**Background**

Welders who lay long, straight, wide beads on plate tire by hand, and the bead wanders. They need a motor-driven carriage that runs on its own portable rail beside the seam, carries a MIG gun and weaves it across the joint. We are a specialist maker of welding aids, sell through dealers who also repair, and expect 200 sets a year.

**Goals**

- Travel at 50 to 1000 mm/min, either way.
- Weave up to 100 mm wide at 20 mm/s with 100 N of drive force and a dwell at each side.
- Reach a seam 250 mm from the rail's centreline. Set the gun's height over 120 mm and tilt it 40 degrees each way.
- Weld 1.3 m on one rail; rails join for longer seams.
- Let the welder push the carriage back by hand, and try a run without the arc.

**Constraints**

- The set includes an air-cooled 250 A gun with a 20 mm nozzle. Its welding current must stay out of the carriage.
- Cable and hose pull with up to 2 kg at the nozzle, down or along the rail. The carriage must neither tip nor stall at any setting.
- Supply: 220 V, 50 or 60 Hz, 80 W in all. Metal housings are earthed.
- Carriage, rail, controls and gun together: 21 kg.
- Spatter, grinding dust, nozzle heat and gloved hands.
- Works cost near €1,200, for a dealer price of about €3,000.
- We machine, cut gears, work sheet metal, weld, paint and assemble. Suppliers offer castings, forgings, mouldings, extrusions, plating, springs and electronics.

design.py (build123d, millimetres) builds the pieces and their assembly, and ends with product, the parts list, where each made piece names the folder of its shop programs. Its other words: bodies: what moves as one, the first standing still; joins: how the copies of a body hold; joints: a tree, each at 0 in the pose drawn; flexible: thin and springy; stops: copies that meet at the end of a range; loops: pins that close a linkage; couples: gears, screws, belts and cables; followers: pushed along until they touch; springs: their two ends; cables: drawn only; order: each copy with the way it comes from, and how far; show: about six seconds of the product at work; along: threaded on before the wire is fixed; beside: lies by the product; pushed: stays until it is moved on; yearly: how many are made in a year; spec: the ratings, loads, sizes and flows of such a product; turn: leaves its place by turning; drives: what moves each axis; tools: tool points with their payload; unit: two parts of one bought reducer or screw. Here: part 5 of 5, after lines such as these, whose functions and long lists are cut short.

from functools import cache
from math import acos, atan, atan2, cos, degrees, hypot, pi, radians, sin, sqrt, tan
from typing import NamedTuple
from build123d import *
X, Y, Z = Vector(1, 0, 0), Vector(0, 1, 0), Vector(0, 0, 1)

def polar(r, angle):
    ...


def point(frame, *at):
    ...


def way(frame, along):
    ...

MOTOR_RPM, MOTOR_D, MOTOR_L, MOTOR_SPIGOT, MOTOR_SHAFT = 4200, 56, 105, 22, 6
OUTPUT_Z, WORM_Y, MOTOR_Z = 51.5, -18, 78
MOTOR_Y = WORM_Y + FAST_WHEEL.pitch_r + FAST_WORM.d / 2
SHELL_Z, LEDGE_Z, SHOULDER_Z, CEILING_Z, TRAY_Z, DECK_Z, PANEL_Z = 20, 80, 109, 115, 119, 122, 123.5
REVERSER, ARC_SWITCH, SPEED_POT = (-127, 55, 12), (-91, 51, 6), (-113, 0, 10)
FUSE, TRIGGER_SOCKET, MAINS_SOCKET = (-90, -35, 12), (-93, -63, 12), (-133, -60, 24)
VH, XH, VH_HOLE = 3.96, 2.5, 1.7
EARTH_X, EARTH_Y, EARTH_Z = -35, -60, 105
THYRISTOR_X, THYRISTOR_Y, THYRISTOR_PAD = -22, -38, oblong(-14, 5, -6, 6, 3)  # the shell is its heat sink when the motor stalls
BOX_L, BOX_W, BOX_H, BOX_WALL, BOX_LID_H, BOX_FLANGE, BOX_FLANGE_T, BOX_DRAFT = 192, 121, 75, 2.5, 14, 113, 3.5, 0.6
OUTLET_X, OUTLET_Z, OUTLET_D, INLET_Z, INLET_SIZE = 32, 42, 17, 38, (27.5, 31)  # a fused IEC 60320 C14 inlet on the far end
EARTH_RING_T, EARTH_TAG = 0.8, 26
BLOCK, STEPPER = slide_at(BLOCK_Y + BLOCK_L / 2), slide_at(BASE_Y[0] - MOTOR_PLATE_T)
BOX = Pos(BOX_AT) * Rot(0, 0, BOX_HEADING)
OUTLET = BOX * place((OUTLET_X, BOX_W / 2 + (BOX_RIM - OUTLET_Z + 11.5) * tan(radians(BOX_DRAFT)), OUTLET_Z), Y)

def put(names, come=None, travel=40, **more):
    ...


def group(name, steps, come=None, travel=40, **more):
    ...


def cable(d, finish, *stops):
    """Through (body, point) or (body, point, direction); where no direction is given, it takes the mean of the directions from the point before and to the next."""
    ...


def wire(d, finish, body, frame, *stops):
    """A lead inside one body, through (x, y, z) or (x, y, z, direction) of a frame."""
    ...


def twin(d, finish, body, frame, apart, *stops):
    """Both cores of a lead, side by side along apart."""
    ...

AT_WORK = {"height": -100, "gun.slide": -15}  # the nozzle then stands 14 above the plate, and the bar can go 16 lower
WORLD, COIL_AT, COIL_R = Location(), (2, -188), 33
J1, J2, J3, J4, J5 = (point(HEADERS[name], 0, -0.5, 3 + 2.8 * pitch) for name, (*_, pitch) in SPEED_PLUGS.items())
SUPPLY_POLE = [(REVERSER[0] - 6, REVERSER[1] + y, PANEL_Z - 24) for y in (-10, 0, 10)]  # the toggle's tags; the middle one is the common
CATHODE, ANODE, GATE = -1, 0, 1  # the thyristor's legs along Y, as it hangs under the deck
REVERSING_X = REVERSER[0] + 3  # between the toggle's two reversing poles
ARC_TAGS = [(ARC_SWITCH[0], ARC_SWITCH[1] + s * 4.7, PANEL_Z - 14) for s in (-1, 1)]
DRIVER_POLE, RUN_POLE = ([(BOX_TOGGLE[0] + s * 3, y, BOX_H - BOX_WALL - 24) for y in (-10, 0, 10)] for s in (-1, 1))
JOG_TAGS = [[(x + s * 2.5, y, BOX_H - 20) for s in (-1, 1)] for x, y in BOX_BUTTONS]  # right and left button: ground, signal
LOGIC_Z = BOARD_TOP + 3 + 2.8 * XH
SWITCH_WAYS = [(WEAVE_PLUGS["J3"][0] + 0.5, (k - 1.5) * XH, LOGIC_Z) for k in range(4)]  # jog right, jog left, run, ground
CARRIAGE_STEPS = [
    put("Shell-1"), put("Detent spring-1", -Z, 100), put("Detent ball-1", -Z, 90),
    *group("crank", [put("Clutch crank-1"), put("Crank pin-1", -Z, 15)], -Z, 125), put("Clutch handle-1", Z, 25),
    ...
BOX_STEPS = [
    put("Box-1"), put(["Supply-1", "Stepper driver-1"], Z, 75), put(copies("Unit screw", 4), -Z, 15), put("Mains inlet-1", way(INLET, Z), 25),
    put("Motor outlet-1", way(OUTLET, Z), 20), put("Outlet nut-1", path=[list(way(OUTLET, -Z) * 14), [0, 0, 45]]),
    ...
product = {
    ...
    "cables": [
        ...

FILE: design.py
        cable(6.5, "black rubber", ("carriage", point(STEPPER, -18.5, -33.5, 18), -Z), ("carriage", (61, -168, 96)),
              ("ground", (64, -180, 56)), ("ground", (46, -204, 22)), ("ground", (14, -224, 6)),
              ("ground", (-26, -208, 4)), ("ground", (-22, -164, 14)), ("ground", (16, -152, 28)),
              ("ground", (33, -186, 22)), ("ground", (0, -217, 14)), ("ground", (-31, -195, 13)),
              *[("ground", (COIL_AT[0] + x, COIL_AT[1] + y, 11 - k / 2)) for k in range(14) for x, y in [polar(COIL_R + k / 2, 110 - 60 * k)]],
              ("ground", (38, -210, 4)),
              ("ground", (-20, -226, 12)), ("ground", (-62, -202, 14)), ("ground", (-90, -158, 28)),
              ("ground", (-112, -146, 38)), ("ground", point(OUTLET, 0, 0, 62), way(OUTLET, -Z))),
        wire(2.2, "brown plastic", "carriage", WORLD, (-130, -55, 110, -Z), (-122, -47, 88), (-102, -38, 80), (-90, -35, 93, Z)),
        wire(2.2, "brown plastic", "carriage", WORLD, (-84, -35, 100, X), (-78, -40, 90), (-92, -42, 78), (-116, -30, 76), (-133, 20, 80),
             (*SUPPLY_POLE[1], Z)),
        wire(2.2, "brown plastic", "carriage", WORLD, (*SUPPLY_POLE[0], -Z), (-139, 35, 86), (-136, -5, 66), (-112, -42, 54),
             (J1.X + 2 * VH, J1.Y, J1.Z, -Y)),
        wire(1.6, "brown plastic", "carriage", WORLD, (*SUPPLY_POLE[0], -Z), (-141, REVERSER[1], 90), (*SUPPLY_POLE[2], Z)),
        wire(1.6, "brown plastic", "carriage", WORLD, (*SUPPLY_POLE[2], -Z), (-122, 72, 88), (-100, 64, 94), (*ARC_TAGS[1], Z)),
        wire(1.6, "orange plastic", "carriage", WORLD, (*ARC_TAGS[0], -Z), (-102, 45, 94), (-120, 25, 72), (-124, -35, 56),
             (J1.X - 2 * VH, J1.Y, J1.Z, -Y)),
        wire(2.2, "blue plastic", "carriage", WORLD, (-138, -60, 110, -Z), (-136, -48, 80), (-120, -48, 57), (*J1, -Y)),
        wire(2.2, "#9cb82c plastic", "carriage", WORLD, (-130, -65, 110, -Z), (-115, -62, 98),
             (-75, -60, 100), (EARTH_X - 15, EARTH_Y, EARTH_Z - 2, X)),
        wire(2.2, "#9cb82c plastic", "carriage", WORLD, (-134, -66, 110, -Z), (-143, -58, 93), (-143, -34, 98),
             (MAINS_SOCKET[0], MAINS_SOCKET[1] + EARTH_TAG - 2, PANEL_Z - EARTH_RING_T, Z)),
        *[wire(1.6, colour, "carriage", WORLD, (J4.X + 2 * k * VH, J4.Y, J4.Z, Y), (-76 + 3 * k, -52, 62),
               (-64 + 3 * k, -40 + 2.5 * leg, 90), (THYRISTOR_X - 25, THYRISTOR_Y + 2.54 * leg, EARTH_Z - 2.75, X))
          for k, leg, colour in ((-1, ANODE, "brown plastic"), (0, GATE, "white plastic"), (1, CATHODE, "red plastic"))],
        wire(4, "black rubber", "carriage", WORLD, (*J2, Y), (-58, -42, 42), (-95, 0, 34), (-126, 38, 50),
             (REVERSING_X, REVERSER[1], PANEL_Z - 24, Z)),
        wire(4, "black rubber", "carriage", WORLD, (REVERSING_X, REVERSER[1] + 10, PANEL_Z - 24, -Z),
             (-110, 62, 80), (-93, MOTOR_Y + MOTOR_D / 2 + 6, MOTOR_Z, -Y)),
        *[wire(1.6, colour, "carriage", Pos(REVERSING_X, REVERSER[1], PANEL_Z - 21 + 1.2 * s), (3 * s, 9.6, 0), (-3 * s, -9.6, 0))
          for s, colour in ((-1, "red plastic"), (1, "black plastic"))],
        *[wire(1.6, "grey plastic", "carriage", WORLD, (J3.X + k * XH, J3.Y, J3.Z, Y), (-56 + k, -54 + k, 88 + k), (-80, -50, 88 + 2 * k),
               (-105, -44, 98 + 2 * k), (-118 + 2 * k, -20, 102), (SPEED_POT[0] - 3 + 2 * k, -4, PANEL_Z - 12, Z)) for k in (-1, 0, 1)],
        *twin(1.8, "white plastic", "carriage", WORLD, Z, (TRIGGER_SOCKET[0], TRIGGER_SOCKET[1], 113, -Z), (-104, -56, 96),
              (-126, -54, 86), (*J5, -Y)),
        wire(5, "grey plastic", "ground", BOX, (BOX_L / 2 - 19.6, 0, INLET_Z, -X), (40, 6, 38),
             (-20, 26, 46), (-50, 42, 40), (-60, 44, BOX_WALL + 18, -Z)),
        wire(2.2, "black plastic", "ground", BOX, (-14, 44, BOX_WALL + 18, Z), (-6, 43, 36), (8, 39, 32), (14, 37, BOX_WALL + 12, -Z)),
        wire(2.2, "red plastic", "ground", BOX, (-22, 44, BOX_WALL + 18, Z), (-28, 32, 37), (-44, 12, 37), (*DRIVER_POLE[1], Z)),
        wire(1.6, "red plastic", "ground", BOX, (*DRIVER_POLE[0], -Z), (-53, 0, 40), (*DRIVER_POLE[2], Z)),
        wire(2.2, "red plastic", "ground", BOX, (*DRIVER_POLE[2], -Z), (-30, 17, 39), (0, 24, 38), (15, 33, 32), (19, 37, BOX_WALL + 12, -Z)),
        *twin(1.6, "red plastic", "ground", BOX, X, (-30, 44, BOX_WALL + 18, Z), (-29, 20, 42),
              (-15, -40, 44), (2, -55, 56), (8, -52, 69), (10, -43.5, LOGIC_Z)),
        *[wire(1.2, "grey plastic", "ground", BOX * Pos(x, 0), (10, 42.5, LOGIC_Z), (10, 52, 69), (10, 55, 54),
               (14, 46, 32), (26, 37, BOX_WALL + 12, -Z)) for x in (-3.75, -1.25, 1.25, 3.75)],
        wire(4, "black rubber", "ground", BOX, (50, 37, BOX_WALL + 12, Z), (46, 32, 32), (36, 33, 41), (OUTLET_X, BOX_W / 2 - 13.5, OUTLET_Z, Y)),
        wire(1.2, "white plastic", "ground", BOX, SWITCH_WAYS[0], (-26, -11, 66), (-30, -19, 53), (-35, -25, 48), (*JOG_TAGS[0][1], Z)),
        wire(1.2, "white plastic", "ground", BOX, SWITCH_WAYS[1], (-27, 2, 71), (-31, 10, 65), (-32, 16, 58), (-37, 26, 48), (*JOG_TAGS[1][1], Z)),
        wire(1.2, "white plastic", "ground", BOX, SWITCH_WAYS[2], (-26, -1, 66), (-29, 0, 59), (-31, -3, 41), (*RUN_POLE[0], Z)),
        wire(1.2, "black plastic", "ground", BOX, SWITCH_WAYS[3], (-26, 6, 66), (-30, 11, 54), (-35, 7, 36), (*RUN_POLE[1], Z)),
        wire(1.2, "black plastic", "ground", BOX, (*RUN_POLE[1], -Z), (-41, -6, 42), (-44, -22, 47), (*JOG_TAGS[0][0], Z)),
        wire(1.2, "black plastic", "ground", BOX, (*RUN_POLE[1], -Z), (-42, 10, 41), (-44, 21, 46), (*JOG_TAGS[1][0], Z)),
    ],
    "order": [put("Track-1"), *group("carriage", CARRIAGE_STEPS, Z, 30), *group("box", BOX_STEPS, Z, 100)],
    "beside": ["Box-1"],
    "show": [
        {"move": {"gun.turn": -45}, "seconds": 0.5},
        {"move": AT_WORK, "seconds": 1},
        *[{"move": {"travel": 18 * (k + 1), "weave": 25 * (1 - k % 2)}, "seconds": 1, "steady": True} for k in range(4)],
        {"move": {"height": 0, "tilt": 15, "swing": 12, "arm": -40, "head": -25}, "seconds": 1.2}],
    "spec": {"grams": 20500, "volts": 220, "watts": 80, "mates": [["Motor plate-1", "NEMA 23"]],
             "work": [{"drive": "weave", "by": "motor", "out": "weave", "travel": 100, "newtons": 100, "rated": 400}]},
}
